**Hand-over after the visit to the film school's aerial workshop**

They need a heavy-lift camera drone: an electric multirotor that carries a film camera on a stabilised gimbal. Their technicians will build and mend about five a year for student crews. They have a small lathe, a mill and good hand tools. It is a middle-priced product: cost matters, but not ahead of the camera underneath.

What they asked for:

- Payload 2.5 kg. Their gimbal bolts up against a flat face with four M3 screws on an 80 mm circle. With its camera it fills a space 300 mm across and 180 mm deep.
- The gimbal takes 22.2 V through an XT60 connector and draws up to 2 A. A fault in it must not bring the aircraft down.
- In flight the film camera needs a clear view 60 degrees wide, both forwards and backwards.
- 12 minutes of hover with the payload.
- Take-off mass no more than 10 kg, with full thrust at least 1.75 times the weight.
- If one motor stops, it must still get home.
- It must hold position hands-off, by satellite.
- The pilot wants a small camera of his own. It is aimed by hand, dead ahead or out to the right, and tilted by radio from level to 25 degrees down.
- They land on sloping grass, sometimes hard. Allow for 3 g, and for feet that skid.
- People lean on the tail while the gimbal is off. With packs on, 60 N pressed on the tail's outer end must not tip it over.
- It travels ready to fly on a van floor 1.8 m square.
- Students will break it. A broken arm must come off at the field with hand tools and no soldering, and electrical parts must be easy to reach.

They fly outdoors in dry weather only.

The designer's answer:

**What the rotors must lift**

I start from a budget of 5.74 kg with packs. The pieces as designed add up to about 6.42 kg without wiring, so I size everything for 8.92 kg with the payload, or 87.5 N. The wiring, roughly 0.3 kg more, comes out of the margins. Eight rotors at 22 N give 176 N, twice the weight.

The lost motor decides the number of rotors. Six rotors of this size, with one stopped, must carry the load on four if turning moments are to balance. At the 10 kg limit that is 98.1 / 4 = 24.5 N each, more than they have. With eight rotors and the worst one stopped, the balance of lift, roll, pitch and yaw at the same limit asks about 18 N of the busiest. That leaves 4 N for control.

Four arms with two rotors each would be more compact, but the lower rotor works in the upper one's wash. In the limit, two rotors sharing one disc need 41% more induced power, and the packs can't spare that.

**A flat ring, 1.58 m over the discs**

The propellers are 381 mm across. Motors at 600 mm radius stand 459 mm apart, so the tips clear by 78 mm. The whole is 1,200 + 381 = 1,581 mm, which goes on the van floor without folding joints.

The right-hand arm is shorter, with its motor at 510 mm. Its tips still clear the neighbours by 52 mm. The price is trim: eight equal thrusts centre about 90 / 8 = 11 mm left of the hub, and the flight controller must make that up.

**Motors, current and packs**

| | Needed | Available |
|---|---|---|
| Torque at full thrust | 0.45 N m | 0.45 rated, 0.6 peak |
| Motor current at peak torque | 25 A | 40 A controller |
| Current per pack, all motors at peak | 103 A | 150 A pack, 120 A plug |

The motors drive the propellers directly and are bought whole and balanced; propellers and adapters are bought too. At five aircraft a year, winding and balancing our own makes no sense.

Hover takes about 1,100 W, or 50 A at 22.2 V. Twelve minutes use 50 × 0.2 = 10 Ah of the 12 Ah in two six-cell packs. They stand end to end on a tray above the electronics. Each sits in a bent chock with rubber-lined ears and is held down by a strap.

**Arms that can be unbolted**

Each arm is a carbon tube, 25 mm across with a 1 mm wall. A 3 g landing is 3 × 87.5 = 262 N, or 66 N a leg; for the slope I allow 100 N up on one foot, 341 mm out. At the outer hub clamp that makes 100 × 233 = 23.3 N m, and 64 MPa at the cross-drilled hole before stress concentration. An 80 N skid adds 80 × 233 = 18.6 N m sideways there.

Glued sockets would be lighter, but a broken arm would then cost a hub. I use split clamps, and one plain half serves hub, motors, legs and camera. Halves with M3 threads go where screw ends must act as studs.

Friction alone is a poor way to keep a propeller upright after a knock. A skid of 80 N at a foot 245 mm below the tube twists it with 19.6 N m. So a 3 mm spring pin passes through the tube and each clamp at the hub, the motors and the four fixed legs. Two pins share the twist, each pressing 9.8 N m / 24 mm = 408 N on a 3 mm² wall, or 136 MPa.

**Two thin plates make the hub**

Two 1.5 mm plates lie 30 mm apart, with the clamps between them. Joined in shear by the clamps, they are up to 330 times as stiff in bending as one 3 mm plate.

I choose 7075 aluminium. Carbon laminate 2 mm thick would weigh about a quarter less, but aluminium can also be bent for the legs, and any laser shop cuts it. The 10 kg limit allows the difference, but my 5.74 kg budget is overrun and must be reset.

**Legs out of the picture**

Legs on the front, rear and side arms would put one in the middle of the shot, ahead and behind. They go on the four diagonal arms instead. Seen from the hub's centre, that leaves about 80 degrees clear ahead and behind.

Each leg is a pair of 2 mm trussed plates, wide apart at the arm and nearly together at the foot. This A-frame takes the skid mainly as push and pull: 80 × 217 / 32 = 540 N in each plate at the knee. Metal sleeves in the rubber foot carry the shear between the plates.

The tipping line is 241 mm from the centre. With packs and no payload, 63 × 241 / 386 = 39 N on the tail's end would tip it. So the rear arm gets a fifth leg that swings down as a prop and up for flight. Its clamps hold by friction and are not pinned. Two plain clamps beside it keep its station while it is eased. Raised, it clears the rear propeller by more than 120 mm.

**Power that can be reached**

The speed controllers could sit under the motors in the wash, but supply leads as long as the arms would bring voltage spikes to their inputs. I tie them under the lower plate, with both plugs within reach.

The distribution board sits on a belly plate below the hub, and the gimbal bolts to that plate's flat underside. Board and plate come down together while the arms stay clamped.

The gimbal has its own 3 A fuse and the flight controller's supply its own 2 A fuse. Each fused rail has a socket series of its own, so no lead fits the wrong rail. The motor branches have no fuses and the packs no cut-off, because a blown fuse in the air is worse than a hot wire.

The phase leads run outside the tubes in braid, tied to the arms. Inside, the pins would cross their path. The compass stands on a mast, about 100 mm from the power leads.

**The pilot's camera**

A printed nylon bracket turns by hand through 90 degrees between stops, and disc springs keep its friction. A micro servo tilts the camera to 30 degrees below level. Camera and cradle weigh about 22 g. At 20 mm from the axis they need under 0.005 N m, against 0.07 rated. The front motor and its propeller, seen edge-on, stay in the level view. The pilot has yet to be asked about that; if it disturbs him, the camera must stand higher.

**How it is made and put together**

- Flat plates, legs and chocks are laser cut, and bent where needed.
- Clamp halves are milled; posts and mast are turned.
- Leg braces and camera mounts are printed in nylon powder.
- The tubes are bought, cut and cross-drilled in one jig, so the shafts stand square to the hub.

The hub is built on a flat table: lower plate with its controllers, arms with pinned clamps, upper plate, then screws. The wired belly plate follows, then motors, legs, camera, avionics, tray and mast. Propellers and packs go on last.

To change an arm, unplug both packs, cut the two battery-lead ties and take off the tray. Lift any foam-taped module that covers a screw, unplug the motor, free its wiring and remove the arm's four hub screws. Ease the neighbouring clamps, and the arm slides out with its own clamps on.

**Check against the brief**

| Target | Verdict |
|---|---|
| Gimbal screws and flat face | Met: four M3 clinch nuts on an 80 mm circle, belly screws sunk |
| Space 300 × 180 mm | Met: 354 mm between legs, 205 mm to the ground |
| Gimbal supply and faults | Met on paper: XT60, 3 A fuse; fault to be tested |
| 60 degree views | Met in width: 90 - 2 × 5 = 80, rear leg raised; the height clear of arms and propellers must be drawn with their gimbal |
| 12 minutes | To be tested; about 1.5 Ah left by calculation, with the wiring's mass, is less than the fifth usually kept in lithium packs, so larger ones must be worked out |
| 10 kg; thrust 1.75 times weight | About 9.2 kg with wiring, and 1.9, by estimate; to be weighed and tested |
| One motor out | To be tested |
| Position hold | To be tested |
| Pilot's camera | Aim met: ahead or right, 30 degrees down; view past the front motor open |
| 3 g landing and skid | To be tested; leg plates estimated at 110 MPa with 100 N a leg, but two feet alone would take over 130 N each; leg rails and drilled tubes must first be worked out for that, skid included |
| 60 N on the tail | Met with the prop down: 63 × 341 / 286 = 75 N; missed with it up, at 39 N, so a placard must call for lowering it |
| Van floor | Met: 1.58 m |
| Arm change and access | Met: hand tools, no soldering |
| Middle price | Not costed; quotes needed before release |

The weak spots are the packs' thin reserve, the weight of aluminium, the short arm's trim, the fifth leg's 142 g and electronics open to rain.

design.py (build123d, millimetres) builds the pieces and their assembly, and ends with product, the parts list, where each made piece names the folder of its shop programs. Its other words: bodies: what moves as one, the first standing still; joins: how the copies of a body hold; joints: a tree, each at 0 in the pose drawn; stops: copies that meet at the end of a range; cables: drawn only; order: each copy with the way it comes from, and how far; show: about six seconds of the product at work; yearly: how many are made in a year; spec: the ratings, loads, sizes and flows of such a product; drives: what moves each axis; tools: tool points with their payload; balances: it walks, flies, swims or balances. Part 1 of 2:

FILE: design.py
"""Flat radial octocopter: eight clamped booms, direct-drive outrunners, truss legs and a battery tray over the avionics."""
import math
from collections import defaultdict

from build123d import *


# Frame. +y is the nose; booms count clockwise from it; heights are from the booms' plane.
BOOM_Z = 245  # above the floor, on its legs
BOOMS = 8
BOOM_PITCH = 360 / BOOMS
BOOM_D, BOOM_WALL = 25, 1
MOTOR_R = 600
SHORT_BOOM, SHORT_MOTOR_R = 3, 510  # the right-hand boom is a shorter tube than the other seven
BOOM_ROOT, BOOM_TIP = 57, 27  # from the centre, and past the motor
PLATE_T = 1.5
M3, M3_CLEAR, M3_CORE, M3_SUNK_D = 3, 3.4, 2.5, 6.72
M3_PRINTED, NUT_FLATS, NUT_H, WASHER_D, WASHER_BORE, WASHER_T = 3.6, 5.5, 4, 7, 3.2, 0.5
M2_CLEAR, TAPPING_PILOT = 2.4, 1.7
EDGE_BREAK = 0.3  # on both faces of hub plates, tray and leg plates, round the outline and every opening; cut but not drawn

# Split clamp: one half serves hub, motors, legs and camera. At 0.55 N m a screw pulls 900 N, and a pair holds 14 N m about the boom
CLAMP_W, CLAMP_T, CLAMP_BACK, CLAMP_GAP, CLAMP_SCREWS, CLAMP_EDGE = 40, 8, 15, 1, 32, 0.6
CLAMP_THREAD = 7  # in the halves whose screws are studs for a motor plate or the camera
PIN_GRIP = 0.04
PIN_D, PIN_L, PIN_BORE, BOOM_HOLE = 3, 28, 2, 3.1  # a pin through halves and tube sets station and roll; each bears 29 N m on the tube's walls
DECK = CLAMP_BACK + PLATE_T

# Hub
HUB_R, HUB_FLAT, HUB_CORNER = 115, 44, 6
HUB_CLAMPS = (62, 108)
HARNESS_D, WELL_D, GROMMET_LIP, GROMMET_WALL = 52, 82, 2.5, 1.5  # openings of the upper and the lower plate
VENT_R, VENT_D = 98, 20  # between the booms
WINDOW_R, WINDOW_L, WINDOW_W, WINDOW_CORNER = 85, 30, 24, 6  # under each boom
BELLY_D, BELLY_T, BELLY_LUG_W, BELLY_LUG_OVER, BELLY_CORNER = 92, 3, 18, 6, 4
BELLY_POSTS, BELLY_POST_R, BELLY_POST_L = 4, 50, 20
BELLY_TOP = -DECK - BELLY_POST_L
DRAIN_D = 30
PAYLOAD_SCREWS, PAYLOAD_PCD = 4, 80  # M3 clinch nuts, so that a gimbal bolts on from below
CLINCH_HOLE, CLINCH_SHANK, CLINCH_D, CLINCH_H = 4.2, 0.9, 6.3, 1.5
MAST_BOOM, MAST_AT = 2, (119, -4)
MAST_TURN = (MAST_BOOM - 1) * BOOM_PITCH  # from its boom to the nose, where the mast's cross screws point
MAST_D, MAST_L, MAST_SPIGOT_D, MAST_SPIGOT_L = 11, 94, 9.95, 9.5  # keeps the compass 100 from the power leads
MAST_THREAD, MAST_DRILLED = 6, 7.5  # blind, so that foot and compass go on one way only
SOCKET_D, SOCKET_L, SOCKET_W, MAST_FOOT_EDGE = 10, 10, 16, 5  # the mast's sockets in foot and antenna
BOARD_D, BOARD_T, BOARD_SQUARE, BOARD_HOLE = 90, 1.6, 45, 3.2
BOARD_RELIEF_D = 4  # over each payload nut, so that too long a screw meets no copper
SPACER_D, SPACER_L = 7, 6  # under the board and in the feet
BOARD_TOP = BELLY_TOP + SPACER_L + BOARD_T
ESC_PAD_R, ESC_PAD_PITCH, ESC_PAD_HOLE, PACK_PAD_PITCH, PACK_PAD_HOLE = 38, 9, 2.2, 16, 4.5
# Each fused rail has a socket series of its own on the board, so that no lead fits another rail
MODULE_FEED, MODULE_PITCH = (-9, -21), 2.5  # JST XH
GIMBAL_FEED, GIMBAL_PITCH = (9, -21), 3.96  # JST VH
SERVO_FEED, VIDEO_FEED, CAMERA_FEED = (-8, 19), (0, 19), (8, 19)  # JST PH, all 5 V with one pin-out
ESC_L, ESC_W, ESC_H, ESC_R = 42, 24, 9, 93  # under the lower plate, where fingers reach both plugs
ESC_PLUGS = {"Feed plug": (-1, 10.2, 5, 8), "Motor plug": (1, 13.5, 3.5, 6)}  # XT30 and MR30: the controller's end, width, pitch, grip
ESC_PLUG_H, ESC_PLUG_IN, ESC_PLUG_KEY = 5.2, 6, 1.5
PLUG_GRIP = 0.04
TIE_W, TIE_T, TIE_HEAD = 3.6, 1, 5
TIE_SLOT_L, TIE_SLOT_W = 7, 3
PAD_L, PAD_W, PAD_T = 20, 14, 4

# Battery tray
TRAY_L, TRAY_W, TRAY_CUT, TRAY_CORNER = 176, 78, 11, 3
TONGUE_L, TONGUE_W = 244, 44  # under the straps
POST_X, POST_Y, POST_D, POST_L = 72, 32, 7, 45
POST_THREAD, POST_DRILLED = 8, 10
TRAY_Z = DECK + POST_L
RIB_SLOT_X, RIB_SLOT_PITCH, RIB_SLOTS, RIB_SLOT_Y, RIB_SLOT_L, RIB_SLOT_W = 32, 13, 4, 20, 12, 4
EDGE_SLOT_X, EDGE_SLOT_Y, EDGE_SLOT_L, SLOT_W = 51, 33, 26, 3
MIDDLE_SLOT_L, MIDDLE_SLOT_W, MIDDLE_SLOT_Y = 28, 7, 24
STRAP_W, STRAP_T, STRAP_SLOT_L, STRAP_LAP = 25, 1.5, 29, 70
BUCKLE_L, BUCKLE_BAR = 12, 2.5
PACK_LEAD_D, LEAD_TIE_Y = 5, 22  # the leads are tied under the tray
LEAD_TIE_X = RIB_SLOT_X + RIB_SLOT_PITCH / 2
PACK_L, PACK_W, PACK_H, PACK_X, PACK_EDGE = 108, 44, 84, 60, 3
CHOCK_L, CHOCK_H, CHOCK_EAR_W, CHOCK_WAIST, CHOCK_PLAY, CHOCK_CORNER = 100, 32, 20, 28, 1, 5  # holds a pack fore and aft
CHOCK_SCREWS, CHOCK_BEND_R = (CHOCK_L - CHOCK_EAR_W, 32), 1.5
MAT_W, MAT_T = 26, 3  # non-slip, and thicker than the screw heads beside it
LINER_H, LINER_T = 28, 1  # between each ear and the pack's soft pouch
CHOCK_W = PACK_W + 2 * LINER_T + CHOCK_PLAY
PACK_SEAT = PLATE_T + MAT_T

# Motor mount, and the bought 3515 outrunner; heights are from the top of the motor plate
MOTOR_KV, RATED_TORQUE, PEAK_TORQUE, TOP_RPM = 400, 0.45, 0.6, 6800
PEAK_AMPS = PEAK_TORQUE * MOTOR_KV * math.pi / 30
MOTOR_CLAMPS = (-34, 22)
MOUNT_T = 2
MOTOR_DECK = CLAMP_BACK + MOUNT_T
MOUNT_D, MOUNT_RELIEF_D, MOUNT_CORNER, MOUNT_OVER = 50, 14, 4, 1
MOTOR_D, MOTOR_PCD = 42, 25
BASE_D, BASE_T, BASE_EDGE, BASE_VENT_D, BASE_VENT_R = 42, 6, 2, 7, 14.5
NOTCH_W, NOTCH_R, NOTCH_CORNER = 10, 10, 2.5  # for the phase leads
TOWER_D, TOWER_H, TOWER_BORE, SHOULDER_D = 15.96, 26, 11, 18
BEARING_BORE, BEARING_D, BEARING_W, INNER_RING_D, OUTER_RING_BORE = 4, 13, 5, 6.9, 7.3  # 624
STATOR_BORE, STATOR_D, STATOR_Z, STATOR_H, TEETH = 16, 35, 10, 15, 12
YOKE_D, TOOTH_W, SHOE_T, SLOT_MOUTH = 21, 2.6, 1.3, 2
COIL_R, COIL_L, COIL_W, COIL_OVER = 11, 4.8, 5.6, 2.5
CAN_Z, CAN_H = 7, 20
CAN_WALL = 1.7  # carries the flux from pole to pole without saturating
CAN_BORE = MOTOR_D - 2 * CAN_WALL
AIR_GAP, POLES, POLE_GAP, MAGNET_D = 0.4, 14, 2.4, CAN_BORE - 0.1
MAGNET_WEB = 0.15  # joins the separate magnets into one ring
SPIGOT_D, SPIGOT_H, BELL_BORE = CAN_BORE - 0.05, 2, 36.6
BELL_ROOF, BELL_TOP, BELL_EDGE, BOSS_D, BOSS_Z, BOSS_TOP = 29, 31.5, 1, 19, 27, 33.5
SPOKES, SPOKE_W, BELL_WINDOW_IN, BELL_WINDOW_OUT, BELL_WINDOW_CORNER = 6, 3.5, 10.5, 17.8, 1.8
SHAFT_D, SHAFT_Z, SHAFT_TOP = 3.99, -2, 36.5  # slides in both inner rings, so that neither bearing is pinched
BELL_SEAT_D = 3.97  # the shaft is pressed into the bell
CLIP_BORE, CLIP_D, CLIP_T, GROOVE_W = 3.2, 7, 0.6, 0.65  # DIN 6799
COLLAR_D, COLLAR_BORE, END_PLAY = 6.5, 4.1, 0.05
LEAD_IN = 0.3

# Bolt-on propeller adapter with an M6 stud
ADAPTER_D, ADAPTER_H, STUD_D, STUD_L, STUD_PLAIN = 21, 6, 6, 17, 2
ADAPTER_SCREWS, ADAPTER_FLOOR, ADAPTER_SINK_D, PILOT_DEPTH = 13, 2.8, 5.8, 3.5
PEG_D, PEG_H, PEG_PITCH = 3.2, 5.2, 12  # the pegs drive propeller and cap, so that no torque reaches the nut

# Propeller 15 x 5 in, with a 6 mm centre hole and two drive holes
PROP_D, PROP_PITCH, PROP_HUB_D, PROP_HUB_T, PROP_BORE = 381, 127, 21, 4, 6.1
BLADE = ((8, 11, 3), (20, 13, 3), (34, 23, 3), (50, 33, 3), (68, 37, 2.8), (95, 34, 2.4), (125, 28, 2), (155, 21, 1.6), (176, 16, 1.3), (PROP_D / 2, 9, 1))  # radius, chord, thickness
AIRFOIL = ((0.45, -0.2), (0.1, 0.55), (-0.55, -0.2), (0, -0.45))  # leading edge, back, trailing edge, belly
BLADE_ROOT_R = 50  # inside this the twist runs out into the flat hub
CAP_D, CAP_T, CAP_BORE = 20, 1.5, 6.4

# Each pair of plates is an A-frame: 100 N up and 80 N sideways at the foot give 110 MPa, and half the load that buckles a rail
LEG_BOOMS = (2, 4, 6, 8)  # it stands square on these four, with the nose clear for the payload's lens
REAR_BOOM = 5  # its leg is not pinned, and can be swung down as a tail prop
REAR_LEG_TURN = 176  # swung up round its boom
LEG_CLAMPS, LEG_T, LEG_HEAD_OVER, LEG_HEAD_H, LEG_BEND_R = (185, 245), 2, 8, 22, 10
LEG_STOPS = (172.8, 257.2)  # plain clamps, set against the rear leg's head, keep its station while it is eased and swung
KNEE_Z, ANKLE_Z, TOE_Z, TOE_X, TOE_W = -28, -202, -236, 340, 17
RAIL_W, RUNG_W, LEG_CORNER, TRUSS_CORNER = 8, 6, 4, 1.5
TRUSS = ((0, -32), (1, -62), (0, -108), (1, -150))  # zigzag from the inner (0) to the outer (1) rail
TRUSS_TOP, TRUSS_END = -35, -192
BRACES = {"Upper brace": (0.14, -66), "Lower brace": (0.5, -150)}  # across the leg, height
BRACE_D, BRACE_PAD_D, BRACE_RUNG_W = 8, 14, 12
HEAD_SLOT_L, HEAD_SLOT_W = 42, 18
FOOT_T, FOOT_W, FOOT_SCREWS_Z = SPACER_L, 15, (-216, -229)
LEG_LEAN = math.degrees(math.atan((CLAMP_BACK - FOOT_T / 2) / (KNEE_Z - ANKLE_Z)))

# Pilot's camera on boom 1
CAMERA_CLAMP, CAMERA_X, CAMERA_Z = 148, 19, 55
CAMERA_SLEW, CAMERA_AHEAD, CAMERA_TILT = 26, 90, 120  # slewed to its stop and tilted 90, it looks along the nose
EAR_T, EAR_W, TURRET_D, TURRET_Z, TURRET_ROOF, NUT_PLAY = 5, 12, 22, 27, 4, 0.4
DISC_D, DISC_T, DISC_H, DISC_LAND = 8, 0.3, 0.4, 0.3  # two disc springs, 0.55 high when free, press the bracket down with 90 N
LUG_R, LUG_H, LUG_ARC, LUG_PLAY = 7, 3, 50, 0.5
BRACKET_FLOOR_T, BRACKET_W, CHEEK_T, SERVO_CHEEK_T, SERVO_X = 6, 28, 4, 5, 50
CRADLE_X, CRADLE_W, CRADLE_H, PIVOT_D, PIVOT_BORE = 22, 34, 14, 5, 5.5
CAMERA_W, CAMERA_PLAY, LENS_D, LENS_H = 26, 0.5, 20, 13
SERVO_L, SERVO_W, SERVO_H, SERVO_OFFSET, SERVO_SCREWS, SERVO_TAB_T, SERVO_NOSE = 23, 12, 24, 5.5, 29, 2, 5
SERVO_TABS, SERVO_PLAY = 34, 0.5
SPLINE_D, SERVO_BOSS_H, HORN_L, HORN_W, HORN_T, HORN_PLAY = 4.8, 3, 11, 6, 2, 0.5
HORN_Z = SERVO_X - CRADLE_X - CRADLE_W / 2

# Avionics: length, width, height; x, y, turn on the upper plate; foam pads
SOCKET_DEPTH = 1
MODULES = {
    "Flight controller": ((46, 34, 15), (-16, 50, 19), ((-24, 40, 19), (0, 52, 109))),
    "Receiver": ((44, 16, 10), (6, 84, 0), ((3, 84, 0),)),
    "Status lamp": ((24, 18, 12), (39, 47, 0), ((41, 44, 45),)),
    "Power module": ((50, 29, 17), (-1, -57, 0), ((0, -57, 0),)),
    "Video transmitter": ((28, 18, 10), (49, -85, 0), ((54, -78, 0),)),
}
MODULE_Z = DECK + PAD_T
PUCK_D, PUCK_H = 52, 13
AERIAL_R, AERIAL_TURN, AERIAL_BASE_D, AERIAL_BASE_L = 153, 25, 14, 14  # the video aerial, tied on the rear boom
WHIP_X, WHIP_L, WHIP_D, WHIP_TIP_D = 9, 49, 7, 4
PLUG_L, PLUG_W, PLUG_H, PLUG_NOSE = 24, 20, 10, 9  # EC5
PLUGS = (((-118, 78, 46), 112), ((90, -116, 46), -92))  # where the leads enter, and the way it points
GIMBAL_PLUG = ((91, -82, 34), -50)  # XT60
SIGNAL_PLUGS = (((140, -7, 17), 0), ((157, 1, 17), 0))  # a gimbal's roll and tilt
SHUTTER_PLUG = ((-30, 32, 68), 190)  # for the payload camera's shutter
BALANCE_PLUG, BALANCE_AT = (8, 20, 4), (70, 25, 116)  # JST XH with 7 poles

# Looms: distance out along the boom, angle round it from above (+ to its left), distance from its axis
BRAID_D, PHASE_D = 13, 2.4
TIED = (BOOM_D + BRAID_D) / 2 + 0.4
LOOMS = {
    1: ((160, -72, 42), (186, -70, 30), (214, -60, TIED), (265, -30, 21), (334, -5, TIED), (411, 3, 21), (468, -25, 22), (505, -40, 25), (535, -15, TIED)),
    2: ((190, -102, 72), (230, -103, 72), (283, -107, 63), (368, -118, 47), (440, -160, 27), (485, -235, 22), (520, -290, TIED)),
    3: ((152, -115, 32), (187, -115, 37), (240, -118, 37), (280, -134, 23), (315, -145, TIED), (365, -155, 21), (410, -160, TIED)),
    4: ((155, -104, 26), (185, -94, 25), (248, -98, 25), (290, -135, 21), (330, -160, TIED), (390, -178, 21), (451, -185, 21), (505, -200, TIED)),
    5: ((158, 98, 32), (190, 102, 42), (245, 104, 42), (295, 112, 27), (348, 130, TIED), (420, 132, 21), (492, 125, TIED)),
    6: ((152, -82, 25), (185, -86, 25), (248, -84, 25), (285, -68, 21), (320, -58, TIED), (382, -55, 21), (470, -48, 21), (520, -45, TIED)),
    7: ((150, -62, 23), (176, -60, TIED), (245, -58, 21), (336, -55, TIED), (420, -68, 22), (515, -55, TIED)),
    8: ((148, -78, 20), (158, -78, TIED), (182, -86, 25), (248, -86, 25), (295, -78, 21), (359, -72, TIED), (430, -76, 22), (505, -62, TIED)),
}
BOTTOM = (Align.CENTER, Align.CENTER, Align.MIN)
TOP = (Align.CENTER, Align.CENTER, Align.MAX)


def polar(r, degrees):
    return r * math.cos(math.radians(degrees)), r * math.sin(math.radians(degrees))


def heading(k):
    """The way that boom k points, from +x."""
    return 90 - BOOM_PITCH * (k - 1)


def motor_radius(k):
    return SHORT_MOTOR_R if k == SHORT_BOOM else MOTOR_R


def clamp_holes(stations):
    return [(x, side * CLAMP_SCREWS / 2) for x in stations for side in (-1, 1)]


# ---- Frame ----

def make_boom(radius=MOTOR_R, leg_pins=LEG_CLAMPS):
    """Cut and cross-drilled in one jig, so that the motor's shaft stands square to the hub. A leg's pins lie on the neutral axis."""
    with BuildPart() as boom:
        with BuildSketch(Plane.YZ.offset(BOOM_ROOT)):
            Circle(BOOM_D / 2)
            Circle(BOOM_D / 2 - BOOM_WALL, mode=Mode.SUBTRACT)
        extrude(amount=radius + BOOM_TIP - BOOM_ROOT)
        with Locations(*[(x, 0) for x in HUB_CLAMPS], *[(radius + x, 0) for x in MOTOR_CLAMPS], *[Pos(x, 0, 0) * Rot(90, 0, 0) for x in leg_pins]):
            Hole(BOOM_HOLE / 2)
    return boom.part


def make_short_boom():
    return make_boom(SHORT_MOTOR_R, ())


def make_clamp_half(hole=M3_CLEAR):
    with BuildPart() as clamp:
        with BuildSketch(Plane.YZ) as profile:
            with Locations((0, CLAMP_GAP / 2)):
                Rectangle(CLAMP_W, CLAMP_BACK - CLAMP_GAP / 2, align=(Align.CENTER, Align.MIN))
            Circle(BOOM_D / 2, mode=Mode.SUBTRACT)
            fillet(profile.vertices(), CLAMP_EDGE)
        extrude(amount=CLAMP_T / 2, both=True)
        with Locations(*clamp_holes([0])):
            Hole(hole / 2)
        Hole(PIN_D / 2)
    return clamp.part


def make_tapped_clamp_half():
    blank = make_clamp_half(M3)
    with BuildPart() as clamp:
        add(blank)
        with Locations(*clamp_holes([0])):
            Cylinder(M3_CLEAR / 2, CLAMP_BACK - CLAMP_THREAD, align=BOTTOM, mode=Mode.SUBTRACT)
    return clamp.part


def hub_outline():
    """Sixteen sides, with a flat across each boom."""
    corners = [Vector(HUB_R, side * HUB_FLAT / 2).rotate(Axis.Z, BOOM_PITCH * k) for k in range(BOOMS) for side in (-1, 1)]
    with BuildSketch() as outline:
        Polygon(*corners, align=None)
        fillet(outline.vertices(), HUB_CORNER)
    return outline.sketch


def make_upper_plate():
    outline = hub_outline()
    with BuildPart() as plate:
        with BuildSketch():
            add(outline)
            Circle(HARNESS_D / 2, mode=Mode.SUBTRACT)
            with PolarLocations(VENT_R, BOOMS, BOOM_PITCH / 2):
                Circle(VENT_D / 2, mode=Mode.SUBTRACT)
        extrude(amount=PLATE_T)
        with PolarLocations(0, BOOMS), Locations(*clamp_holes(HUB_CLAMPS)):
            Hole(M3_CLEAR / 2)
        with GridLocations(2 * POST_X, 2 * POST_Y, 2, 2):
            Hole(M3_CLEAR / 2)
    return plate.part


def make_lower_plate():
    """The board's tall parts and the harness stand up through its well."""
    outline = hub_outline()
    with BuildPart() as plate:
        with BuildSketch():
            add(outline)
            Circle(WELL_D / 2, mode=Mode.SUBTRACT)
            with PolarLocations(WINDOW_R, BOOMS):
                RectangleRounded(WINDOW_L, WINDOW_W, WINDOW_CORNER, mode=Mode.SUBTRACT)
            with PolarLocations(ESC_R, BOOMS, BOOM_PITCH / 2), GridLocations(0, ESC_W + TIE_SLOT_W, 1, 2):
                SlotOverall(TIE_SLOT_L, TIE_SLOT_W, mode=Mode.SUBTRACT)
        extrude(amount=PLATE_T)
        with PolarLocations(0, BOOMS), Locations(*clamp_holes(HUB_CLAMPS)):
            Hole(M3_CLEAR / 2)
        with PolarLocations(BELLY_POST_R, BELLY_POSTS):
            Hole(M3_CLEAR / 2)
    return plate.part


def belly_outline():
    """A disc that covers the board, with a lug under each post."""
    with BuildSketch() as outline:
        Circle(BELLY_D / 2)
        with PolarLocations(0, BELLY_POSTS):
            Rectangle(BELLY_POST_R + BELLY_LUG_OVER, BELLY_LUG_W, align=(Align.MIN, Align.CENTER))
        fillet(outline.vertices(), BELLY_CORNER)
        Circle(DRAIN_D / 2, mode=Mode.SUBTRACT)
    return outline.sketch


def belly_screws():
    return [*PolarLocations(BELLY_POST_R, BELLY_POSTS).locations, *GridLocations(BOARD_SQUARE, BOARD_SQUARE, 2, 2).locations]


def payload_nuts():
    return PolarLocations(PAYLOAD_PCD / 2, PAYLOAD_SCREWS).locations


def make_belly_plate():
    """Carries the board above it; its screws are sunk, so that the payload seats on a flat face."""
    outline, screws, nuts = belly_outline(), belly_screws(), payload_nuts()
    with BuildPart() as plate:
        with BuildSketch():
            add(outline)
        extrude(amount=BELLY_T)
        with Locations(*[at * Rot(180, 0, 0) for at in screws]):
            CounterSinkHole(M3_CLEAR / 2, M3_SUNK_D / 2, counter_sink_angle=90)
        with Locations(*nuts):
            Hole(CLINCH_HOLE / 2)
    return plate.part


def make_motor_plate():
    inner, outer = MOTOR_CLAMPS
    with BuildPart() as plate:
        with BuildSketch() as sketch:
            with Locations(((inner + outer) / 2, 0)):
                RectangleRounded(outer - inner + CLAMP_T + 2 * MOUNT_OVER, CLAMP_W + MOUNT_OVER, MOUNT_CORNER)
            Circle(MOUNT_D / 2)
            fillet([v for v in sketch.vertices() if abs(Vector(v).length - MOUNT_D / 2) < 0.01], MOUNT_CORNER)
            Circle(MOUNT_RELIEF_D / 2, mode=Mode.SUBTRACT)
            with PolarLocations(BASE_VENT_R, 3, -90, 270):
                Circle(BASE_VENT_D / 2, mode=Mode.SUBTRACT)
        extrude(amount=MOUNT_T)
        with PolarLocations(MOTOR_PCD / 2, 4, 45):
            Hole(M3_CLEAR / 2)
        with Locations(*clamp_holes(MOTOR_CLAMPS)):
            Hole(M3_CLEAR / 2)
    return plate.part


def make_tray():
    with BuildPart() as tray:
        with BuildSketch() as sketch:
            Rectangle(TRAY_L, TRAY_W)
            chamfer(sketch.vertices(), TRAY_CUT)
            Rectangle(TONGUE_L, TONGUE_W)
            fillet(sketch.vertices(), TRAY_CORNER)
            with GridLocations(2 * RIB_SLOT_X + (RIB_SLOTS - 1) * RIB_SLOT_PITCH, 2 * RIB_SLOT_Y, 2, 2), GridLocations(RIB_SLOT_PITCH, 0, RIB_SLOTS, 1):
                SlotOverall(RIB_SLOT_L, RIB_SLOT_W, rotation=90, mode=Mode.SUBTRACT)
            with GridLocations(2 * EDGE_SLOT_X, 2 * EDGE_SLOT_Y, 2, 2):
                SlotOverall(EDGE_SLOT_L, SLOT_W, mode=Mode.SUBTRACT)
            with GridLocations(0, 2 * MIDDLE_SLOT_Y, 1, 2):
                SlotOverall(MIDDLE_SLOT_L, MIDDLE_SLOT_W, mode=Mode.SUBTRACT)
            # each strap passes through the tray at both ends of its pack
            with GridLocations(2 * PACK_X, 0, 2, 1), GridLocations(PACK_L + SLOT_W, 0, 2, 1):
                SlotOverall(STRAP_SLOT_L, SLOT_W, rotation=90, mode=Mode.SUBTRACT)
        extrude(amount=PLATE_T)
        with GridLocations(2 * POST_X, 2 * POST_Y, 2, 2):
            Hole(M3_CLEAR / 2)
        with GridLocations(2 * PACK_X, 0, 2, 1), GridLocations(*CHOCK_SCREWS, 2, 2):
            Hole(M3_CLEAR / 2)
    return tray.part


def chock_blank(width):
    """A floor with a waist, and an arm of that width across each end."""
    with BuildSketch() as blank:
        Rectangle(CHOCK_L, CHOCK_WAIST)
        with GridLocations(CHOCK_L - CHOCK_EAR_W, 0, 2, 1):
            Rectangle(CHOCK_EAR_W, width)
        fillet(blank.vertices().filter_by_position(Axis.Y, -CHOCK_WAIST / 2, CHOCK_WAIST / 2).filter_by(lambda v: abs(v.X) < CHOCK_L / 2 - 1), 2)
        fillet(blank.vertices().filter_by(lambda v: abs(v.Y) > width / 2 - 1), CHOCK_CORNER)
        with GridLocations(*CHOCK_SCREWS, 2, 2):
            Circle(M3_CLEAR / 2, mode=Mode.SUBTRACT)
    return blank.sketch


def make_pack_chock():
    """Four ears stand close beside the pack, so that it can neither slide nor tip out of its strap."""
    blank = chock_blank(CHOCK_W + 2 * CHOCK_H)
    with BuildPart() as chock:
        with BuildSketch(Plane.YZ):
            RectangleRounded(CHOCK_W + 2 * PLATE_T, 2 * CHOCK_H, CHOCK_BEND_R + PLATE_T, align=(Align.CENTER, Align.MIN))
            with Locations((0, PLATE_T)):
                RectangleRounded(CHOCK_W, 2 * CHOCK_H, CHOCK_BEND_R, align=(Align.CENTER, Align.MIN), mode=Mode.SUBTRACT)
        extrude(amount=CHOCK_L / 2, both=True)
        with BuildSketch():
            add(blank)
        extrude(amount=CHOCK_H, mode=Mode.INTERSECT)
        fillet(chock.edges().filter_by(Axis.Y).group_by(Axis.Z)[-1], CHOCK_CORNER)
    return chock.part


def make_pack_mat():
    with BuildPart() as mat:
        with BuildSketch():
            RectangleRounded(CHOCK_L, MAT_W, 2)
        extrude(amount=MAT_T)
    return mat.part


def make_ear_liner():
    with BuildPart() as liner:
        with BuildSketch():
            RectangleRounded(CHOCK_EAR_W, LINER_H, CHOCK_CORNER)
        extrude(amount=LINER_T)
    return liner.part


def tapped_hole(thread=POST_THREAD, drilled=POST_DRILLED):
    """A blind M3 hole, from the origin up."""
    with BuildPart() as hole:
        Cylinder(M3 / 2, thread, align=BOTTOM)
        Cylinder(M3_CORE / 2, drilled, align=BOTTOM)
    return hole.part


def make_post(length=POST_L):
    hole = tapped_hole()
    with BuildPart() as post:
        Cylinder(POST_D / 2, length, align=BOTTOM)
        chamfer(post.edges().filter_by(GeomType.CIRCLE), LEAD_IN)
        with Locations(Pos(0, 0, 0), Pos(0, 0, length) * Rot(180, 0, 0)):
            add(hole, mode=Mode.SUBTRACT)
    return post.part


def make_belly_post():
    return make_post(BELLY_POST_L)


def mast_screws():
    """Heights of the two cross screws, from the top of the foot."""
    return -SOCKET_L / 2, MAST_L + SOCKET_L / 2


def make_mast():
    """A cross screw draws each spigot against the wall of its socket, and clocks it; +x is the nose."""
    hole = tapped_hole(MAST_THREAD, MAST_DRILLED)
    with BuildPart() as mast:
        with Locations((0, 0, MAST_L / 2)):
            Cylinder(MAST_SPIGOT_D / 2, MAST_L + 2 * MAST_SPIGOT_L)
            chamfer(mast.edges().filter_by(GeomType.CIRCLE), LEAD_IN)
            Cylinder(MAST_D / 2, MAST_L)
        with Locations(*[Pos(MAST_SPIGOT_D / 2, 0, z) * Rot(0, -90, 0) for z in mast_screws()]):
            add(hole, mode=Mode.SUBTRACT)
    return mast.part


def mast_foot_outline():
    with BuildSketch() as outline:
        with Locations((HUB_CLAMPS[1], 0)):
            Rectangle(2 * MAST_FOOT_EDGE, CLAMP_SCREWS + 2 * MAST_FOOT_EDGE)
        with Locations(MAST_AT):
            Rectangle(SOCKET_W, SOCKET_W, rotation=MAST_TURN)
        fillet(outline.vertices(), 2)
    return outline.sketch


def make_mast_foot():
    """Lies under the heads of an outer hub clamp's screws."""
    outline = mast_foot_outline()
    with BuildPart() as foot:
        with BuildSketch():
            add(outline)
        extrude(amount=SOCKET_L)
        with Locations(*clamp_holes(HUB_CLAMPS[1:])):
            Hole(M3_CLEAR / 2)
        with Locations((*MAST_AT, SOCKET_L)):
            CounterSinkHole(SOCKET_D / 2, SOCKET_D / 2 + LEAD_IN, counter_sink_angle=90)
        with Locations(Pos(*MAST_AT, SOCKET_L / 2) * Rot(0, 0, MAST_TURN) * Rot(0, 90, 0)):
            Cylinder(M3_CLEAR / 2, SOCKET_W, align=BOTTOM, mode=Mode.SUBTRACT)
    return foot.part


def ring(outside, bore, height, edge=0):
    with BuildPart() as part:
        Cylinder(outside / 2, height, align=BOTTOM)
        if edge:
            chamfer(part.edges().filter_by(GeomType.CIRCLE), edge)
        Hole(bore / 2)
    return part.part


def make_spacer():
    return ring(SPACER_D, M3_CLEAR, SPACER_L, LEAD_IN)


def make_power_board():
    with BuildPart() as board:
        Cylinder(BOARD_D / 2, BOARD_T, align=BOTTOM)
        with GridLocations(BOARD_SQUARE, BOARD_SQUARE, 2, 2):
            Hole(BOARD_HOLE / 2)
        with GridLocations(PACK_PAD_PITCH, PACK_PAD_PITCH, 2, 2):
            Hole(PACK_PAD_HOLE / 2)
        with PolarLocations(ESC_PAD_R, BOOMS, BOOM_PITCH / 2), GridLocations(0, ESC_PAD_PITCH, 1, 2):
            Hole(ESC_PAD_HOLE / 2)
        with PolarLocations(PAYLOAD_PCD / 2, PAYLOAD_SCREWS):
            Hole(BOARD_RELIEF_D / 2)
    return board.part


def make_grommet(hole=HARNESS_D):
    """Keeps the harness off the edge of a hub plate."""
    with BuildPart() as grommet:
        with BuildSketch(Plane.XZ):
            with Locations((hole / 2 - GROMMET_WALL, PLATE_T / 2)):
                RectangleRounded(GROMMET_WALL + GROMMET_LIP, PLATE_T + 2 * GROMMET_WALL, 1, align=(Align.MIN, Align.CENTER))
            with Locations((hole / 2, 0)):
                Rectangle(2 * GROMMET_LIP, PLATE_T, align=Align.MIN, mode=Mode.SUBTRACT)
        revolve(axis=Axis.Z)
    return grommet.part


def make_well_grommet():
    return make_grommet(WELL_D)


def make_foam_pad():
    with BuildPart() as pad:
        with BuildSketch():
            RectangleRounded(PAD_L, PAD_W, 2)
        extrude(amount=PAD_T)
    return pad.part


# ---- The parts of the bought motor, and the propeller ----

def make_motor_base():
    with BuildPart() as base:
        Cylinder(BASE_D / 2, BASE_T, align=BOTTOM)
        chamfer(base.edges().sort_by(Axis.Z)[0], LEAD_IN)
        chamfer(base.edges().sort_by(Axis.Z)[-1], BASE_EDGE)
        Cylinder(SHOULDER_D / 2, STATOR_Z, align=BOTTOM)
        Cylinder(TOWER_D / 2, TOWER_H, align=BOTTOM)
        chamfer(base.edges().sort_by(Axis.Z)[-1], LEAD_IN)
        # a bearing seat at each end of the tower
        Hole(TOWER_BORE / 2)
        with Locations((0, 0, 0), (0, 0, TOWER_H - BEARING_W)):
            Cylinder(BEARING_D / 2, BEARING_W, align=BOTTOM, mode=Mode.SUBTRACT)
        mouths = base.edges().filter_by(GeomType.CIRCLE).filter_by(lambda e: abs(e.radius - BEARING_D / 2) < 0.01).sort_by(Axis.Z)
        chamfer([mouths[0], mouths[-1]], LEAD_IN)
        with PolarLocations(MOTOR_PCD / 2, 4, 45):
            Hole(M3 / 2)
        with PolarLocations(BASE_VENT_R, 3, -90, 270):
            Hole(BASE_VENT_D / 2)
        with BuildSketch(), Locations((-NOTCH_R, 0)):
            RectangleRounded(BASE_D / 2, NOTCH_W, NOTCH_CORNER, align=(Align.MAX, Align.CENTER))
        extrude(amount=BASE_T, mode=Mode.SUBTRACT)
    return base.part


def make_stator():
    with BuildPart() as core:
        with BuildSketch(Plane.XY.offset(STATOR_Z)):
            Circle(STATOR_D / 2)
            Circle(STATOR_D / 2 - SHOE_T, mode=Mode.SUBTRACT)
            with PolarLocations(STATOR_D / 2, TEETH, 180 / TEETH):
                Rectangle(4 * SHOE_T, SLOT_MOUTH, mode=Mode.SUBTRACT)
            with PolarLocations(0, TEETH):
                Rectangle((STATOR_D - SHOE_T) / 2, TOOTH_W, align=(Align.MIN, Align.CENTER))
            Circle(YOKE_D / 2)
            Circle(STATOR_BORE / 2, mode=Mode.SUBTRACT)
        extrude(amount=STATOR_H)
        chamfer(core.edges().filter_by(GeomType.CIRCLE).group_by(SortBy.RADIUS)[0], LEAD_IN)
    return core.part


def make_winding():
    """Twelve coils, their links, and the tail to which the phase leads are soldered."""
    with BuildPart() as coil:
        with BuildSketch(Plane.YZ.offset(COIL_R)), Locations((0, STATOR_Z + STATOR_H / 2)):
            RectangleRounded(COIL_W, STATOR_H + 2 * COIL_OVER, 2)
            Rectangle(TOOTH_W, STATOR_H, mode=Mode.SUBTRACT)
        extrude(amount=COIL_L)
    with BuildPart() as winding:
        with BuildSketch(Plane.XY.offset(CAN_Z)):
            Circle(COIL_R + 2.5)
            Circle(COIL_R + 0.5, mode=Mode.SUBTRACT)
        extrude(amount=1.5)
        with PolarLocations(0, TEETH):
            add(coil.part)
        with Locations((-COIL_R - 2, 0, 1.5)):
            Box(3.5, NOTCH_W - 2, CAN_Z - 1, align=BOTTOM)
    return winding.part


def make_magnet_ring():
    with BuildPart() as magnets:
        with BuildSketch(Plane.XY.offset(STATOR_Z)):
            Circle(MAGNET_D / 2)
            Circle(STATOR_D / 2 + AIR_GAP, mode=Mode.SUBTRACT)
            with PolarLocations(0, POLES):
                Rectangle(MAGNET_D / 2 - MAGNET_WEB, POLE_GAP, align=(Align.MIN, Align.CENTER), mode=Mode.SUBTRACT)
        extrude(amount=STATOR_H)
    return magnets.part


def make_can():
    """The steel ring that closes the magnets' flux."""
    with BuildPart() as can:
        with Locations((0, 0, CAN_Z)):
            Cylinder(MOTOR_D / 2, CAN_H, align=BOTTOM)
        Hole(CAN_BORE / 2)
        chamfer(can.edges().filter_by(GeomType.CIRCLE).group_by(SortBy.RADIUS)[0], LEAD_IN)
    return can.part


def bell_window():
    """The six openings between the spokes, one of them about +x."""
    with BuildSketch() as window:
        Circle(BELL_WINDOW_OUT)
        Circle(BELL_WINDOW_IN, mode=Mode.SUBTRACT)
        with PolarLocations(0, SPOKES, 180 / SPOKES):
            Rectangle(MOTOR_D, SPOKE_W, align=(Align.MIN, Align.CENTER), mode=Mode.SUBTRACT)
        fillet(window.vertices(), BELL_WINDOW_CORNER)
    return window.sketch


def make_bell():
    rim, windows = CAN_Z + CAN_H, bell_window()
    with BuildPart() as bell:
        with BuildSketch(Plane.XZ):
            Polygon((BELL_SEAT_D / 2, BOSS_Z), (BOSS_D / 2, BOSS_Z), (BOSS_D / 2, BELL_ROOF), (BELL_BORE / 2, BELL_ROOF), (BELL_BORE / 2, rim - SPIGOT_H),
                    (SPIGOT_D / 2 - LEAD_IN, rim - SPIGOT_H), (SPIGOT_D / 2, rim - SPIGOT_H + LEAD_IN), (SPIGOT_D / 2, rim), (MOTOR_D / 2, rim),
                    (MOTOR_D / 2, BELL_TOP - BELL_EDGE), (MOTOR_D / 2 - BELL_EDGE, BELL_TOP), (BOSS_D / 2, BELL_TOP),
                    (BOSS_D / 2, BOSS_TOP - LEAD_IN), (BOSS_D / 2 - LEAD_IN, BOSS_TOP), (BELL_SEAT_D / 2, BOSS_TOP), align=None)
        revolve(axis=Axis.Z)
        extrude(windows, amount=BOSS_TOP, dir=(0, 0, 1), mode=Mode.SUBTRACT)
        with GridLocations(0, ADAPTER_SCREWS, 1, 2):
            Hole(M3 / 2)
    return bell.part


def make_shaft():
    with BuildPart() as shaft:
        with Locations((0, 0, SHAFT_Z)):
            Cylinder(SHAFT_D / 2, SHAFT_TOP - SHAFT_Z, align=BOTTOM)
        chamfer(shaft.edges().filter_by(GeomType.CIRCLE), LEAD_IN)
        with BuildSketch():
            Circle(SHAFT_D)
            Circle(CLIP_BORE / 2, mode=Mode.SUBTRACT)
        extrude(amount=-GROOVE_W, mode=Mode.SUBTRACT)
    return shaft.part


def make_collar():
    """Carries the bell on the upper bearing's inner ring."""
    return ring(COLLAR_D, COLLAR_BORE, BOSS_Z - TOWER_H - END_PLAY)


def make_propeller_adapter():
    """Centred by the end of the motor's shaft."""
    with BuildPart() as adapter:
        Cylinder(ADAPTER_D / 2, ADAPTER_H, align=BOTTOM)
        with Locations((0, 0, ADAPTER_H)):
            Cylinder(STUD_D / 2, STUD_L, align=BOTTOM)
            with GridLocations(PEG_PITCH, 0, 2, 1):
                Cylinder(PEG_D / 2, PEG_H, align=BOTTOM)
        chamfer(adapter.edges().filter_by(GeomType.CIRCLE).filter_by_position(Axis.Z, ADAPTER_H + 1, ADAPTER_H + STUD_L), LEAD_IN)
        with Locations((0, 0, ADAPTER_H)), GridLocations(0, ADAPTER_SCREWS, 1, 2):
            CounterBoreHole(M3_CLEAR / 2, ADAPTER_SINK_D / 2, ADAPTER_H - ADAPTER_FLOOR, ADAPTER_H)
        Cylinder(BEARING_BORE / 2, PILOT_DEPTH, align=BOTTOM, mode=Mode.SUBTRACT)
    return adapter.part


def make_propeller_cap():
    with BuildPart() as cap:
        Cylinder(CAP_D / 2, CAP_T, align=BOTTOM)
        Hole(CAP_BORE / 2)
        with GridLocations(PEG_PITCH, 0, 2, 1):
            Hole(M3_CLEAR / 2)
    return cap.part


def make_propeller(hand):
    """hand 1 lifts when it turns anticlockwise from above, -1 clockwise."""
    with BuildPart() as blade:
        for r, chord, thick in BLADE:
            twist = math.degrees(math.atan(PROP_PITCH / (2 * math.pi * max(r, BLADE_ROOT_R)))) * min((r - BLADE[0][0]) / (BLADE_ROOT_R - BLADE[0][0]), 1)
            with BuildSketch(Plane.YZ.offset(r)):
                with BuildLine():
                    lead, back, trail, belly = (Vector(hand * u * chord, v * thick).rotate(Axis.Z, hand * twist) + Vector(0, PROP_HUB_T / 2) for u, v in AIRFOIL)
                    Spline(lead, back, trail)
                    Spline(trail, belly, lead)
                make_face()
        loft()
    with BuildPart() as propeller:
        Cylinder(PROP_HUB_D / 2, PROP_HUB_T, align=BOTTOM)
        with PolarLocations(0, 2):
            add(blade.part)
        Hole(PROP_BORE / 2)
        with GridLocations(PEG_PITCH, 0, 2, 1):
            Hole(M3_CLEAR / 2)
    return propeller.part


# ---- Legs ----

def leg_x(across, z):
    """A place on the tapering leg: across runs from its inner edge (0) to its outer edge (1)."""
    head = LEG_CLAMPS[0] - LEG_HEAD_OVER + across * (LEG_CLAMPS[1] - LEG_CLAMPS[0] + 2 * LEG_HEAD_OVER)
    toe = TOE_X + (across - 0.5) * TOE_W
    return head + (toe - head) * (z + LEG_HEAD_H) / (TOE_Z + LEG_HEAD_H)


def leg_gap(z):
    """From the leg's middle to the inside of a side plate, between knee and ankle."""
    return CLAMP_BACK - (KNEE_Z - z) * math.tan(math.radians(LEG_LEAN))


def leg_outline():
    """A side plate seen from the side."""
    braces = [(leg_x(*at), at[1]) for at in BRACES.values()]
    nodes = [Vector(leg_x(across, z), z) for across, z in TRUSS]
    with BuildSketch() as windows:
        Polygon(*[(leg_x(a, z) + (1 - 2 * a) * RAIL_W, z) for a, z in ((0, TRUSS_TOP), (0, TRUSS_END), (1, TRUSS_END), (1, TRUSS_TOP))], align=None)
        for a, b in zip(nodes, nodes[1:]):
            SlotCenterPoint((a + b) / 2, b, RUNG_W, mode=Mode.SUBTRACT)
        with Locations(braces[0]):
            Circle(BRACE_PAD_D / 2, mode=Mode.SUBTRACT)
        with Locations(braces[1]):
            Rectangle(TOE_X - LEG_CLAMPS[0], BRACE_RUNG_W, mode=Mode.SUBTRACT)
        fillet(windows.vertices(), TRUSS_CORNER)
    with BuildSketch() as outline:
        inner, outer = leg_x(0, -LEG_HEAD_H), leg_x(1, -LEG_HEAD_H)
        Polygon((outer, LEG_HEAD_H), (inner, LEG_HEAD_H), (inner, -LEG_HEAD_H), (leg_x(0, TOE_Z), TOE_Z), (leg_x(1, TOE_Z), TOE_Z), (outer, -LEG_HEAD_H), align=None)
        fillet(outline.vertices(), LEG_CORNER)
        add(windows.sketch, mode=Mode.SUBTRACT)
        with Locations((sum(LEG_CLAMPS) / 2, 0)):
            SlotOverall(HEAD_SLOT_L, HEAD_SLOT_W, mode=Mode.SUBTRACT)
        with Locations(*clamp_holes(LEG_CLAMPS), *[(leg_x(0.5, z), z) for z in FOOT_SCREWS_Z]):
            Circle(M3_CLEAR / 2, mode=Mode.SUBTRACT)
        with Locations(*braces):
            Circle(M2_CLEAR / 2, mode=Mode.SUBTRACT)
    return outline.sketch


def make_leg_plate_left():
    outline, mitre = leg_outline(), LEG_T * math.tan(math.radians(LEG_LEAN / 2))
    inside = [(CLAMP_BACK, LEG_HEAD_H + 1), (CLAMP_BACK, KNEE_Z), (FOOT_T / 2, ANKLE_Z), (FOOT_T / 2, TOE_Z - 1)]
    with BuildPart() as plate:
        with BuildSketch(Plane.YZ) as section:
            Polygon(*inside, *[(y + LEG_T, z - mitre) for y, z in inside[::-1]], align=None)
            bends = section.vertices().sort_by(Axis.Y)[2:-2]
            fillet([bends[0], bends[3]], LEG_BEND_R)
            fillet([v for v in section.vertices() if any((Vector(v) - Vector(bends[i])).length < 0.01 for i in (1, 2))], LEG_BEND_R + LEG_T)
        extrude(amount=TOE_X + TOE_W, dir=(1, 0, 0))
        with BuildSketch(Plane.XZ):
            add(outline)
        extrude(amount=-CLAMP_W, mode=Mode.INTERSECT)
    return plate.part


def make_leg_plate_right():
    left = make_leg_plate_left()
    with BuildPart() as plate:
        add(left)
        mirror(about=Plane.XZ, mode=Mode.REPLACE)
    return plate.part


def make_brace(name):
    """A strut whose ends lie flat on the two leaning plates."""
    gap = leg_gap(BRACES[name][1])
    with BuildPart() as brace:
        Cylinder(BRACE_D / 2, 2 * gap + BRACE_D, rotation=(90, 0, 0))
        for side in (-1, 1):
            end = Plane((0, side * gap, 0), z_dir=Vector(0, side, 0).rotate(Axis.X, -side * LEG_LEAN))
            split(bisect_by=end, keep=Keep.BOTTOM)
            with Locations(end):
                Hole(TAPPING_PILOT / 2, gap + 0.5)
    return brace.part


def make_upper_brace():
    return make_brace("Upper brace")


def make_lower_brace():
    return make_brace("Lower brace")


def make_foot():
    holes = [(leg_x(0.5, z), z) for z in FOOT_SCREWS_Z]
    sole = FOOT_W / 2 - BOOM_Z
    with BuildPart() as foot:
        with BuildSketch():
            top, bottom = Vector(holes[0]), Vector(leg_x(0.5, sole), sole)
            SlotCenterPoint((top + bottom) / 2, bottom, FOOT_W)
            with Locations(*holes):
                Circle(SPACER_D / 2, mode=Mode.SUBTRACT)
        extrude(amount=FOOT_T)
    return foot.part


def make_foot_sleeve():
    """Closes the A-frame: the two plates pass their shear through it by friction, so it is metal, and its screw takes 1 N m."""
    return ring(SPACER_D, M3_CLEAR, FOOT_T, LEAD_IN)


# ---- Pilot's camera ----

def slew_sector(inner, outer, start, end):
    """Part of a ring round the bracket's pivot, between two angles."""
    with BuildSketch() as sector:
        with BuildLine():
            for radius in (inner, outer):
                CenterArc((0, 0), radius, start, end - start)
            for angle in (start, end):
                Line(polar(inner, angle), polar(outer, angle))
        make_face()
    return sector.sketch


def make_camera_foot():
    """Its turret traps the pivot's nut; the ends of the recess in its rim stop the bracket's lug."""
    recess = slew_sector(LUG_R - LUG_PLAY, TURRET_D, 180 - LUG_ARC / 2, 180 + LUG_ARC / 2 + CAMERA_AHEAD)
    with BuildPart() as foot:
        with BuildSketch(Plane.XY.offset(CLAMP_BACK)):
            RectangleRounded(EAR_W, CLAMP_W + 2, 3)
        extrude(amount=EAR_T)
        with Locations((0, 0, CLAMP_BACK)):
            Cylinder(TURRET_D / 2, TURRET_Z - CLAMP_BACK, align=BOTTOM)
        with BuildSketch(Plane.XY.offset(TURRET_Z)):
            add(recess)
        extrude(amount=-LUG_H - LUG_PLAY, mode=Mode.SUBTRACT)
        with BuildSketch(Plane.XY.offset(CLAMP_BACK)):
            RegularPolygon((NUT_FLATS + NUT_PLAY) / 2, 6, major_radius=False)
        extrude(amount=TURRET_Z - TURRET_ROOF - CLAMP_BACK, mode=Mode.SUBTRACT)
        with Locations((0, 0), *clamp_holes([0])):
            Hole(M3_PRINTED / 2)
    return foot.part


def make_camera_bracket():
    """Slews about z on the foot; one cheek bears the cradle's pin, the other the servo."""
    floor = TURRET_Z - CAMERA_Z
    cheek = SERVO_W / 2 + CHEEK_T - floor
    lug = slew_sector(LUG_R, TURRET_D / 2, 180 - LUG_ARC / 2, 180 + LUG_ARC / 2)
    with BuildPart() as bracket:
        with BuildSketch(Plane.XY.offset(TURRET_Z)):
            Circle(BRACKET_W / 2)
            Rectangle(CAMERA_X + SERVO_X, BRACKET_W, align=(Align.MIN, Align.CENTER))
        extrude(amount=BRACKET_FLOOR_T)
        Hole(M3_PRINTED / 2)
        with BuildSketch(Plane.XY.offset(TURRET_Z)):
            add(lug)
        extrude(amount=-LUG_H)
        across = Plane((CAMERA_X, 0, CAMERA_Z), x_dir=(0, 1, 0), z_dir=(1, 0, 0))
        with BuildSketch(across):
            with Locations((0, floor)):
                RectangleRounded(BRACKET_W, cheek, 2, align=(Align.CENTER, Align.MIN))
            Circle(PIVOT_BORE / 2, mode=Mode.SUBTRACT)
        extrude(amount=CHEEK_T)
        with BuildSketch(across.offset(SERVO_X)):
            with Locations((SERVO_OFFSET / 2, floor)):
                RectangleRounded(SERVO_TABS + SERVO_OFFSET, cheek, 2, align=(Align.CENTER, Align.MIN))
            with Locations((SERVO_OFFSET, 0)):
                Rectangle(SERVO_L + SERVO_PLAY, SERVO_W + SERVO_PLAY, mode=Mode.SUBTRACT)
                with GridLocations(SERVO_SCREWS, 0, 2, 1):
                    Circle(TAPPING_PILOT / 2, mode=Mode.SUBTRACT)
        extrude(amount=-SERVO_CHEEK_T)
    return bracket.part


def make_camera_cradle():
    with BuildPart() as cradle:
        with BuildSketch(), Locations((CRADLE_X, 0)):
            RectangleRounded(CRADLE_W, CRADLE_W, 4)
        extrude(amount=CRADLE_H / 2, both=True)
        with BuildSketch(Plane.YZ.offset(0.5)):
            Circle(PIVOT_D / 2)
        extrude(amount=CHEEK_T + 1)
        # one screw draws the camera against the wall on -y; the play lies on the other side
        with Locations((CRADLE_X, CAMERA_PLAY / 2, 0)):
            Box(CAMERA_W + CAMERA_PLAY, CAMERA_W + CAMERA_PLAY, CRADLE_H, mode=Mode.SUBTRACT)
        with Locations((CRADLE_X, 0, 0)):
            Cylinder(M2_CLEAR / 2, CRADLE_W, rotation=(90, 0, 0), align=BOTTOM, mode=Mode.SUBTRACT)
        # the servo's horn is keyed into this pocket
        with BuildSketch(Plane.YZ.offset(CRADLE_X + CRADLE_W / 2)), Locations((HORN_L / 2, 0)):
            SlotCenterToCenter(HORN_L, HORN_W + HORN_PLAY)
        extrude(amount=-HORN_T, mode=Mode.SUBTRACT)
    return cradle.part


def make_camera():
    with BuildPart() as camera:
        Box(CAMERA_W, CAMERA_W, CRADLE_H)
        fillet(camera.edges().filter_by(Axis.Z), 2)
        Cylinder(LENS_D / 2 - 3, CRADLE_H / 2 + LENS_H, align=BOTTOM)
        with Locations((0, 0, CRADLE_H / 2 + LENS_H)):
            Cylinder(LENS_D / 2, LENS_H / 2, align=TOP)
            Cone(LENS_D / 4, LENS_D / 2 - 1.5, 2, align=TOP, mode=Mode.SUBTRACT)
        with GridLocations(0, CAMERA_W, 1, 2):
            Cylinder(1, 10, rotation=(90, 0, 0), mode=Mode.SUBTRACT)
    return camera.part


def make_servo():
    """Its output points along +z; the tabs bear on z = 0."""
    with BuildPart() as servo:
        with Locations((SERVO_OFFSET, 0, SERVO_NOSE)):
            Box(SERVO_L, SERVO_W, SERVO_H, align=TOP)
        fillet(servo.edges().filter_by(Axis.Z), 1)
        with BuildSketch(), Locations((SERVO_OFFSET, 0)):
            RectangleRounded(SERVO_TABS, SERVO_W - 1, 1)
            with GridLocations(SERVO_SCREWS, 0, 2, 1):
                Circle(M2_CLEAR / 2, mode=Mode.SUBTRACT)
        extrude(amount=-SERVO_TAB_T)
        with Locations((0, 0, SERVO_NOSE)):
            Cylinder(SERVO_W / 2 - 0.5, SERVO_BOSS_H, align=BOTTOM)
            Cylinder(SPLINE_D / 2 + 0.05, SERVO_BOSS_H, align=BOTTOM, mode=Mode.SUBTRACT)
    return servo.part


def make_servo_output():
    with BuildPart() as output:
        with Locations((0, 0, SERVO_NOSE)):
            Cylinder(SPLINE_D / 2, HORN_Z - SERVO_NOSE, align=BOTTOM)
        with BuildSketch(Plane.XY.offset(HORN_Z)), Locations((HORN_L / 2, 0)):
            SlotCenterToCenter(HORN_L, HORN_W)
        extrude(amount=HORN_T)
    return output.part

# ---- Bought electrics ----

def make_module(name):
    """A cased board with a sunk lid and a row of sockets in each end."""
    length, width, height = MODULES[name][0]
    with BuildPart() as case:
        with BuildSketch():
            RectangleRounded(length, width, width / 2 - 1 if name == "Status lamp" else 2)
        extrude(amount=height)
        fillet(case.edges().group_by(Axis.Z)[-1], 4 if name == "Status lamp" else 0.8)
        if name != "Status lamp":
            with BuildSketch(Plane.XY.offset(height)):
                RectangleRounded(length - 14, width - 7, 1)
                with GridLocations(length - 7, 0, 2, 1):
                    Rectangle(2, width - 7)
            extrude(amount=-1, mode=Mode.SUBTRACT)
            with Locations((0, 0, height / 2)), GridLocations(length, 0, 2, 1):
                Box(2 * SOCKET_DEPTH, width - 6, height - 5, mode=Mode.SUBTRACT)
    return case.part


def make_antenna():
    """A puck on a socket for the mast; the compass's forward axis is +x, along the cross hole."""
    with BuildPart() as puck:
        with Locations((0, 0, SOCKET_L)):
            Cylinder(PUCK_D / 2, PUCK_H, align=BOTTOM)
        fillet(puck.edges().sort_by(Axis.Z)[-1], PUCK_H / 2)
        chamfer(puck.edges().sort_by(Axis.Z)[0], 2)
        with BuildSketch():
            RectangleRounded(SOCKET_W, SOCKET_W, 3)
            Circle(SOCKET_D / 2, mode=Mode.SUBTRACT)
        extrude(amount=SOCKET_L)
        with Locations(Pos(0, 0, SOCKET_L / 2) * Rot(0, 90, 0)):
            Cylinder(M3_CLEAR / 2, SOCKET_W, align=BOTTOM, mode=Mode.SUBTRACT)
    return puck.part


def make_video_aerial():
    """A right-angle whip; its lead enters the base at x = 0."""
    with BuildPart() as aerial:
        with BuildSketch(Plane.YZ):
            Circle(AERIAL_BASE_D / 2)
        extrude(amount=AERIAL_BASE_L)
        fillet(aerial.edges().filter_by(GeomType.CIRCLE), 1)
        with Locations((WHIP_X, 0, 0)):
            Cone(WHIP_D / 2, WHIP_TIP_D / 2, WHIP_L, rotation=(90, 0, 0), align=BOTTOM)
        fillet(aerial.edges().sort_by(Axis.Y)[0], WHIP_TIP_D / 3)
    return aerial.part


def make_controller_plug(name, grip=PLUG_GRIP):
    """Keyed by two cut corners; it enters its socket along -x from x = 0."""
    with BuildPart() as plug:
        with BuildSketch(Plane.YZ.offset(-ESC_PLUG_IN)) as section:
            Rectangle(ESC_PLUGS[name][1] + grip, ESC_PLUG_H + grip)
            chamfer(section.vertices().group_by(Axis.Y)[0], ESC_PLUG_KEY)
        extrude(amount=ESC_PLUG_IN + ESC_PLUGS[name][3])
    return plug.part


def controller_socket(name):
    """The mouth of the plug's socket on the controller, with x pointing out."""
    end = ESC_PLUGS[name][0]
    return Pos(end * ESC_L / 2, 0, ESC_H / 2) * Rot(0, 0, 90 - 90 * end)


def make_speed_controller():
    sockets = [controller_socket(name) * make_controller_plug(name, 0) for name in ESC_PLUGS]
    with BuildPart() as esc:
        Box(ESC_L, ESC_W, ESC_H, align=BOTTOM)
        fillet(esc.edges().filter_by(Axis.X), 2)
        add(sockets, mode=Mode.SUBTRACT)
    return esc.part


def make_pack():
    with BuildPart() as pack:
        Box(PACK_L, PACK_W, PACK_H, align=BOTTOM)
        fillet(pack.edges().filter_by(Axis.Y), PACK_EDGE)
    return pack.part


def make_battery_plug():
    """The shroud; its leads enter at x = 0."""
    with BuildPart() as plug:
        with BuildSketch(Plane.YZ):
            RectangleRounded(PLUG_W, PLUG_H, 3)
            with GridLocations(0, PLUG_H, 1, 2):
                Circle(1, mode=Mode.SUBTRACT)
        extrude(amount=PLUG_L)
        with BuildSketch(Plane.YZ.offset(PLUG_L)), GridLocations(PLUG_W / 2 - 1, 0, 2, 1):
            Circle(PLUG_H / 2 - 1.5)
        extrude(amount=-PLUG_NOSE, mode=Mode.SUBTRACT)
    return plug.part


def make_pack_plug():
    with BuildPart() as plug:
        with BuildSketch(Plane.YZ.offset(PLUG_L)):
            RectangleRounded(PLUG_W, PLUG_H, 3)
        extrude(amount=PLUG_NOSE)
        with BuildSketch(Plane.YZ.offset(PLUG_L)), GridLocations(PLUG_W / 2 - 1, 0, 2, 1):
            Circle((PLUG_H + PLUG_GRIP) / 2 - 1.5)
        extrude(amount=-PLUG_NOSE)
    return plug.part


def make_balance_plug():
    """Its lead enters at x = 0; two ribs key it."""
    length, width, height = BALANCE_PLUG
    with BuildPart() as plug:
        with BuildSketch(Plane.YZ):
            Rectangle(width, height)
            with Locations((0, height / 2)), GridLocations(width - 5, 0, 2, 1):
                Rectangle(1, 1.5)
        extrude(amount=length)
    return plug.part


def make_gimbal_plug():
    with BuildPart() as plug:
        with BuildSketch(Plane.YZ) as section:
            Rectangle(16, 8)
            chamfer(section.vertices().group_by(Axis.X)[0], 2.5)
        extrude(amount=16)
        with BuildSketch(Plane.YZ.offset(16)), GridLocations(7.2, 0, 2, 1):
            Circle(1.75)
        extrude(amount=-7, mode=Mode.SUBTRACT)
    return plug.part


def make_signal_plug():
    with BuildPart() as plug:
        with BuildSketch(Plane.YZ) as section:
            Rectangle(8, 3)
            chamfer(section.vertices().group_by(Axis.Y)[0], 0.8)
        extrude(amount=14)
    return plug.part


# ---- Straps and ties ----

def make_strap():
    """Round pack and tray; its end is drawn tight through the buckle and lapped back on top."""
    under = PACK_SEAT + PLATE_T
    with BuildPart() as strap:
        with BuildSketch(Plane.XZ):
            with Locations((0, (PACK_H - under) / 2)):
                RectangleRounded(PACK_L + 2 * STRAP_T, PACK_H + under + 2 * STRAP_T, PACK_EDGE)
            with Locations((0, PACK_H + STRAP_T)):
                RectangleRounded(STRAP_LAP, 2 * STRAP_T, 1)
            with Locations((0, (PACK_H - under) / 2)):
                Rectangle(PACK_L, PACK_H + under, mode=Mode.SUBTRACT)
        extrude(amount=STRAP_W / 2, both=True)
        with BuildSketch(Plane.XY.offset(PACK_H)), Locations((-STRAP_LAP / 2, 0)):
            RectangleRounded(BUCKLE_L, STRAP_W + 2 * BUCKLE_BAR, 2)
            Rectangle(BUCKLE_L - 2 * BUCKLE_BAR, STRAP_W - 1, mode=Mode.SUBTRACT)
        extrude(amount=BUCKLE_BAR)
    return strap.part


def make_loom_tie():
    """Round a boom, and the loom that lies on top of it."""
    boom, loom = BOOM_D / 2, BRAID_D / 2 + 0.6
    slope = math.degrees(math.asin((boom - loom) / TIED))
    with BuildPart() as tie:
        with BuildSketch(Plane.YZ):
            for grow, mode in ((TIE_T, Mode.ADD), (0, Mode.SUBTRACT)):
                (y0, z0), (y1, z1) = polar(boom + grow, slope), polar(loom + grow, slope)
                with BuildLine():
                    ThreePointArc((y0, z0), (0, -boom - grow), (-y0, z0))
                    Line((-y0, z0), (-y1, TIED + z1))
                    ThreePointArc((-y1, TIED + z1), (0, TIED + loom + grow), (y1, TIED + z1))
                    Line((y1, TIED + z1), (y0, z0))
                make_face(mode=mode)
        extrude(amount=TIE_W / 2, both=True)
        with Locations((0, 0, -boom - TIE_T / 2)):
            Box(TIE_HEAD, TIE_HEAD, TIE_HEAD - 1, align=TOP)
    return tie.part


def make_controller_tie():
    """Round a speed controller and through the lower plate."""
    height = PLATE_T + PAD_T + ESC_H
    with BuildPart() as tie:
        with BuildSketch(Plane.YZ), Locations((0, height / 2)):
            RectangleRounded(ESC_W + 2 * TIE_T, height + 2 * TIE_T, TIE_T)
            Rectangle(ESC_W, height, mode=Mode.SUBTRACT)
        extrude(amount=TIE_W / 2, both=True)
        with Locations((0, 0, height + TIE_T / 2)):
            Box(TIE_HEAD, TIE_HEAD, TIE_HEAD - 1, align=BOTTOM)
    return tie.part


def make_lead_tie():
    """Round a rib of the tray and two battery leads, so that a pull on the plug doesn't reach the board's solder joints."""
    rib, leads, height = (RIB_SLOT_PITCH - RIB_SLOT_W) / 2, PACK_LEAD_D + 0.3, PLATE_T + PACK_LEAD_D + 0.3
    side = [(rib, 0), (rib, PLATE_T), (leads, PLATE_T + 1.5), (leads, height)]
    with BuildPart() as tie:
        with BuildSketch(Plane.YZ):
            loop = Polygon(*side, *[(-y, z) for y, z in side[::-1]], align=None)
            offset(amount=TIE_T)
            add(loop, mode=Mode.SUBTRACT)
        extrude(amount=TIE_W / 2, both=True)
        with Locations((0, 0, height + TIE_T / 2)):
            Box(TIE_HEAD, TIE_HEAD, TIE_HEAD - 1, align=BOTTOM)
    return tie.part


# ---- Standard parts ----

def screw(d, length, head_d, head_h, key, crown=0):
    with BuildPart() as part:
        Cylinder(head_d / 2, head_h, align=BOTTOM)
        if crown:
            fillet(part.edges().sort_by(Axis.Z)[-1], crown)
        Cylinder(d / 2, length, align=TOP)
        with BuildSketch(Plane.XY.offset(head_h)):
            RegularPolygon(key / 2, 6, major_radius=False)
        extrude(amount=-head_h / 2, mode=Mode.SUBTRACT)
    return part.part


def sunk_screw(length):
    head = (M3_SUNK_D - M3) / 2
    with BuildPart() as part:
        Cone(M3 / 2, M3_SUNK_D / 2, head, align=TOP)
        Cylinder(M3 / 2, length, align=TOP)
        with BuildSketch():
            RegularPolygon(1, 6, major_radius=False)
        extrude(amount=-1.1, mode=Mode.SUBTRACT)
    return part.part


def make_bearing_outer_ring():
    return ring(BEARING_D, OUTER_RING_BORE, BEARING_W, LEAD_IN)


def make_bearing_inner_ring():
    return ring(INNER_RING_D, BEARING_BORE, BEARING_W)
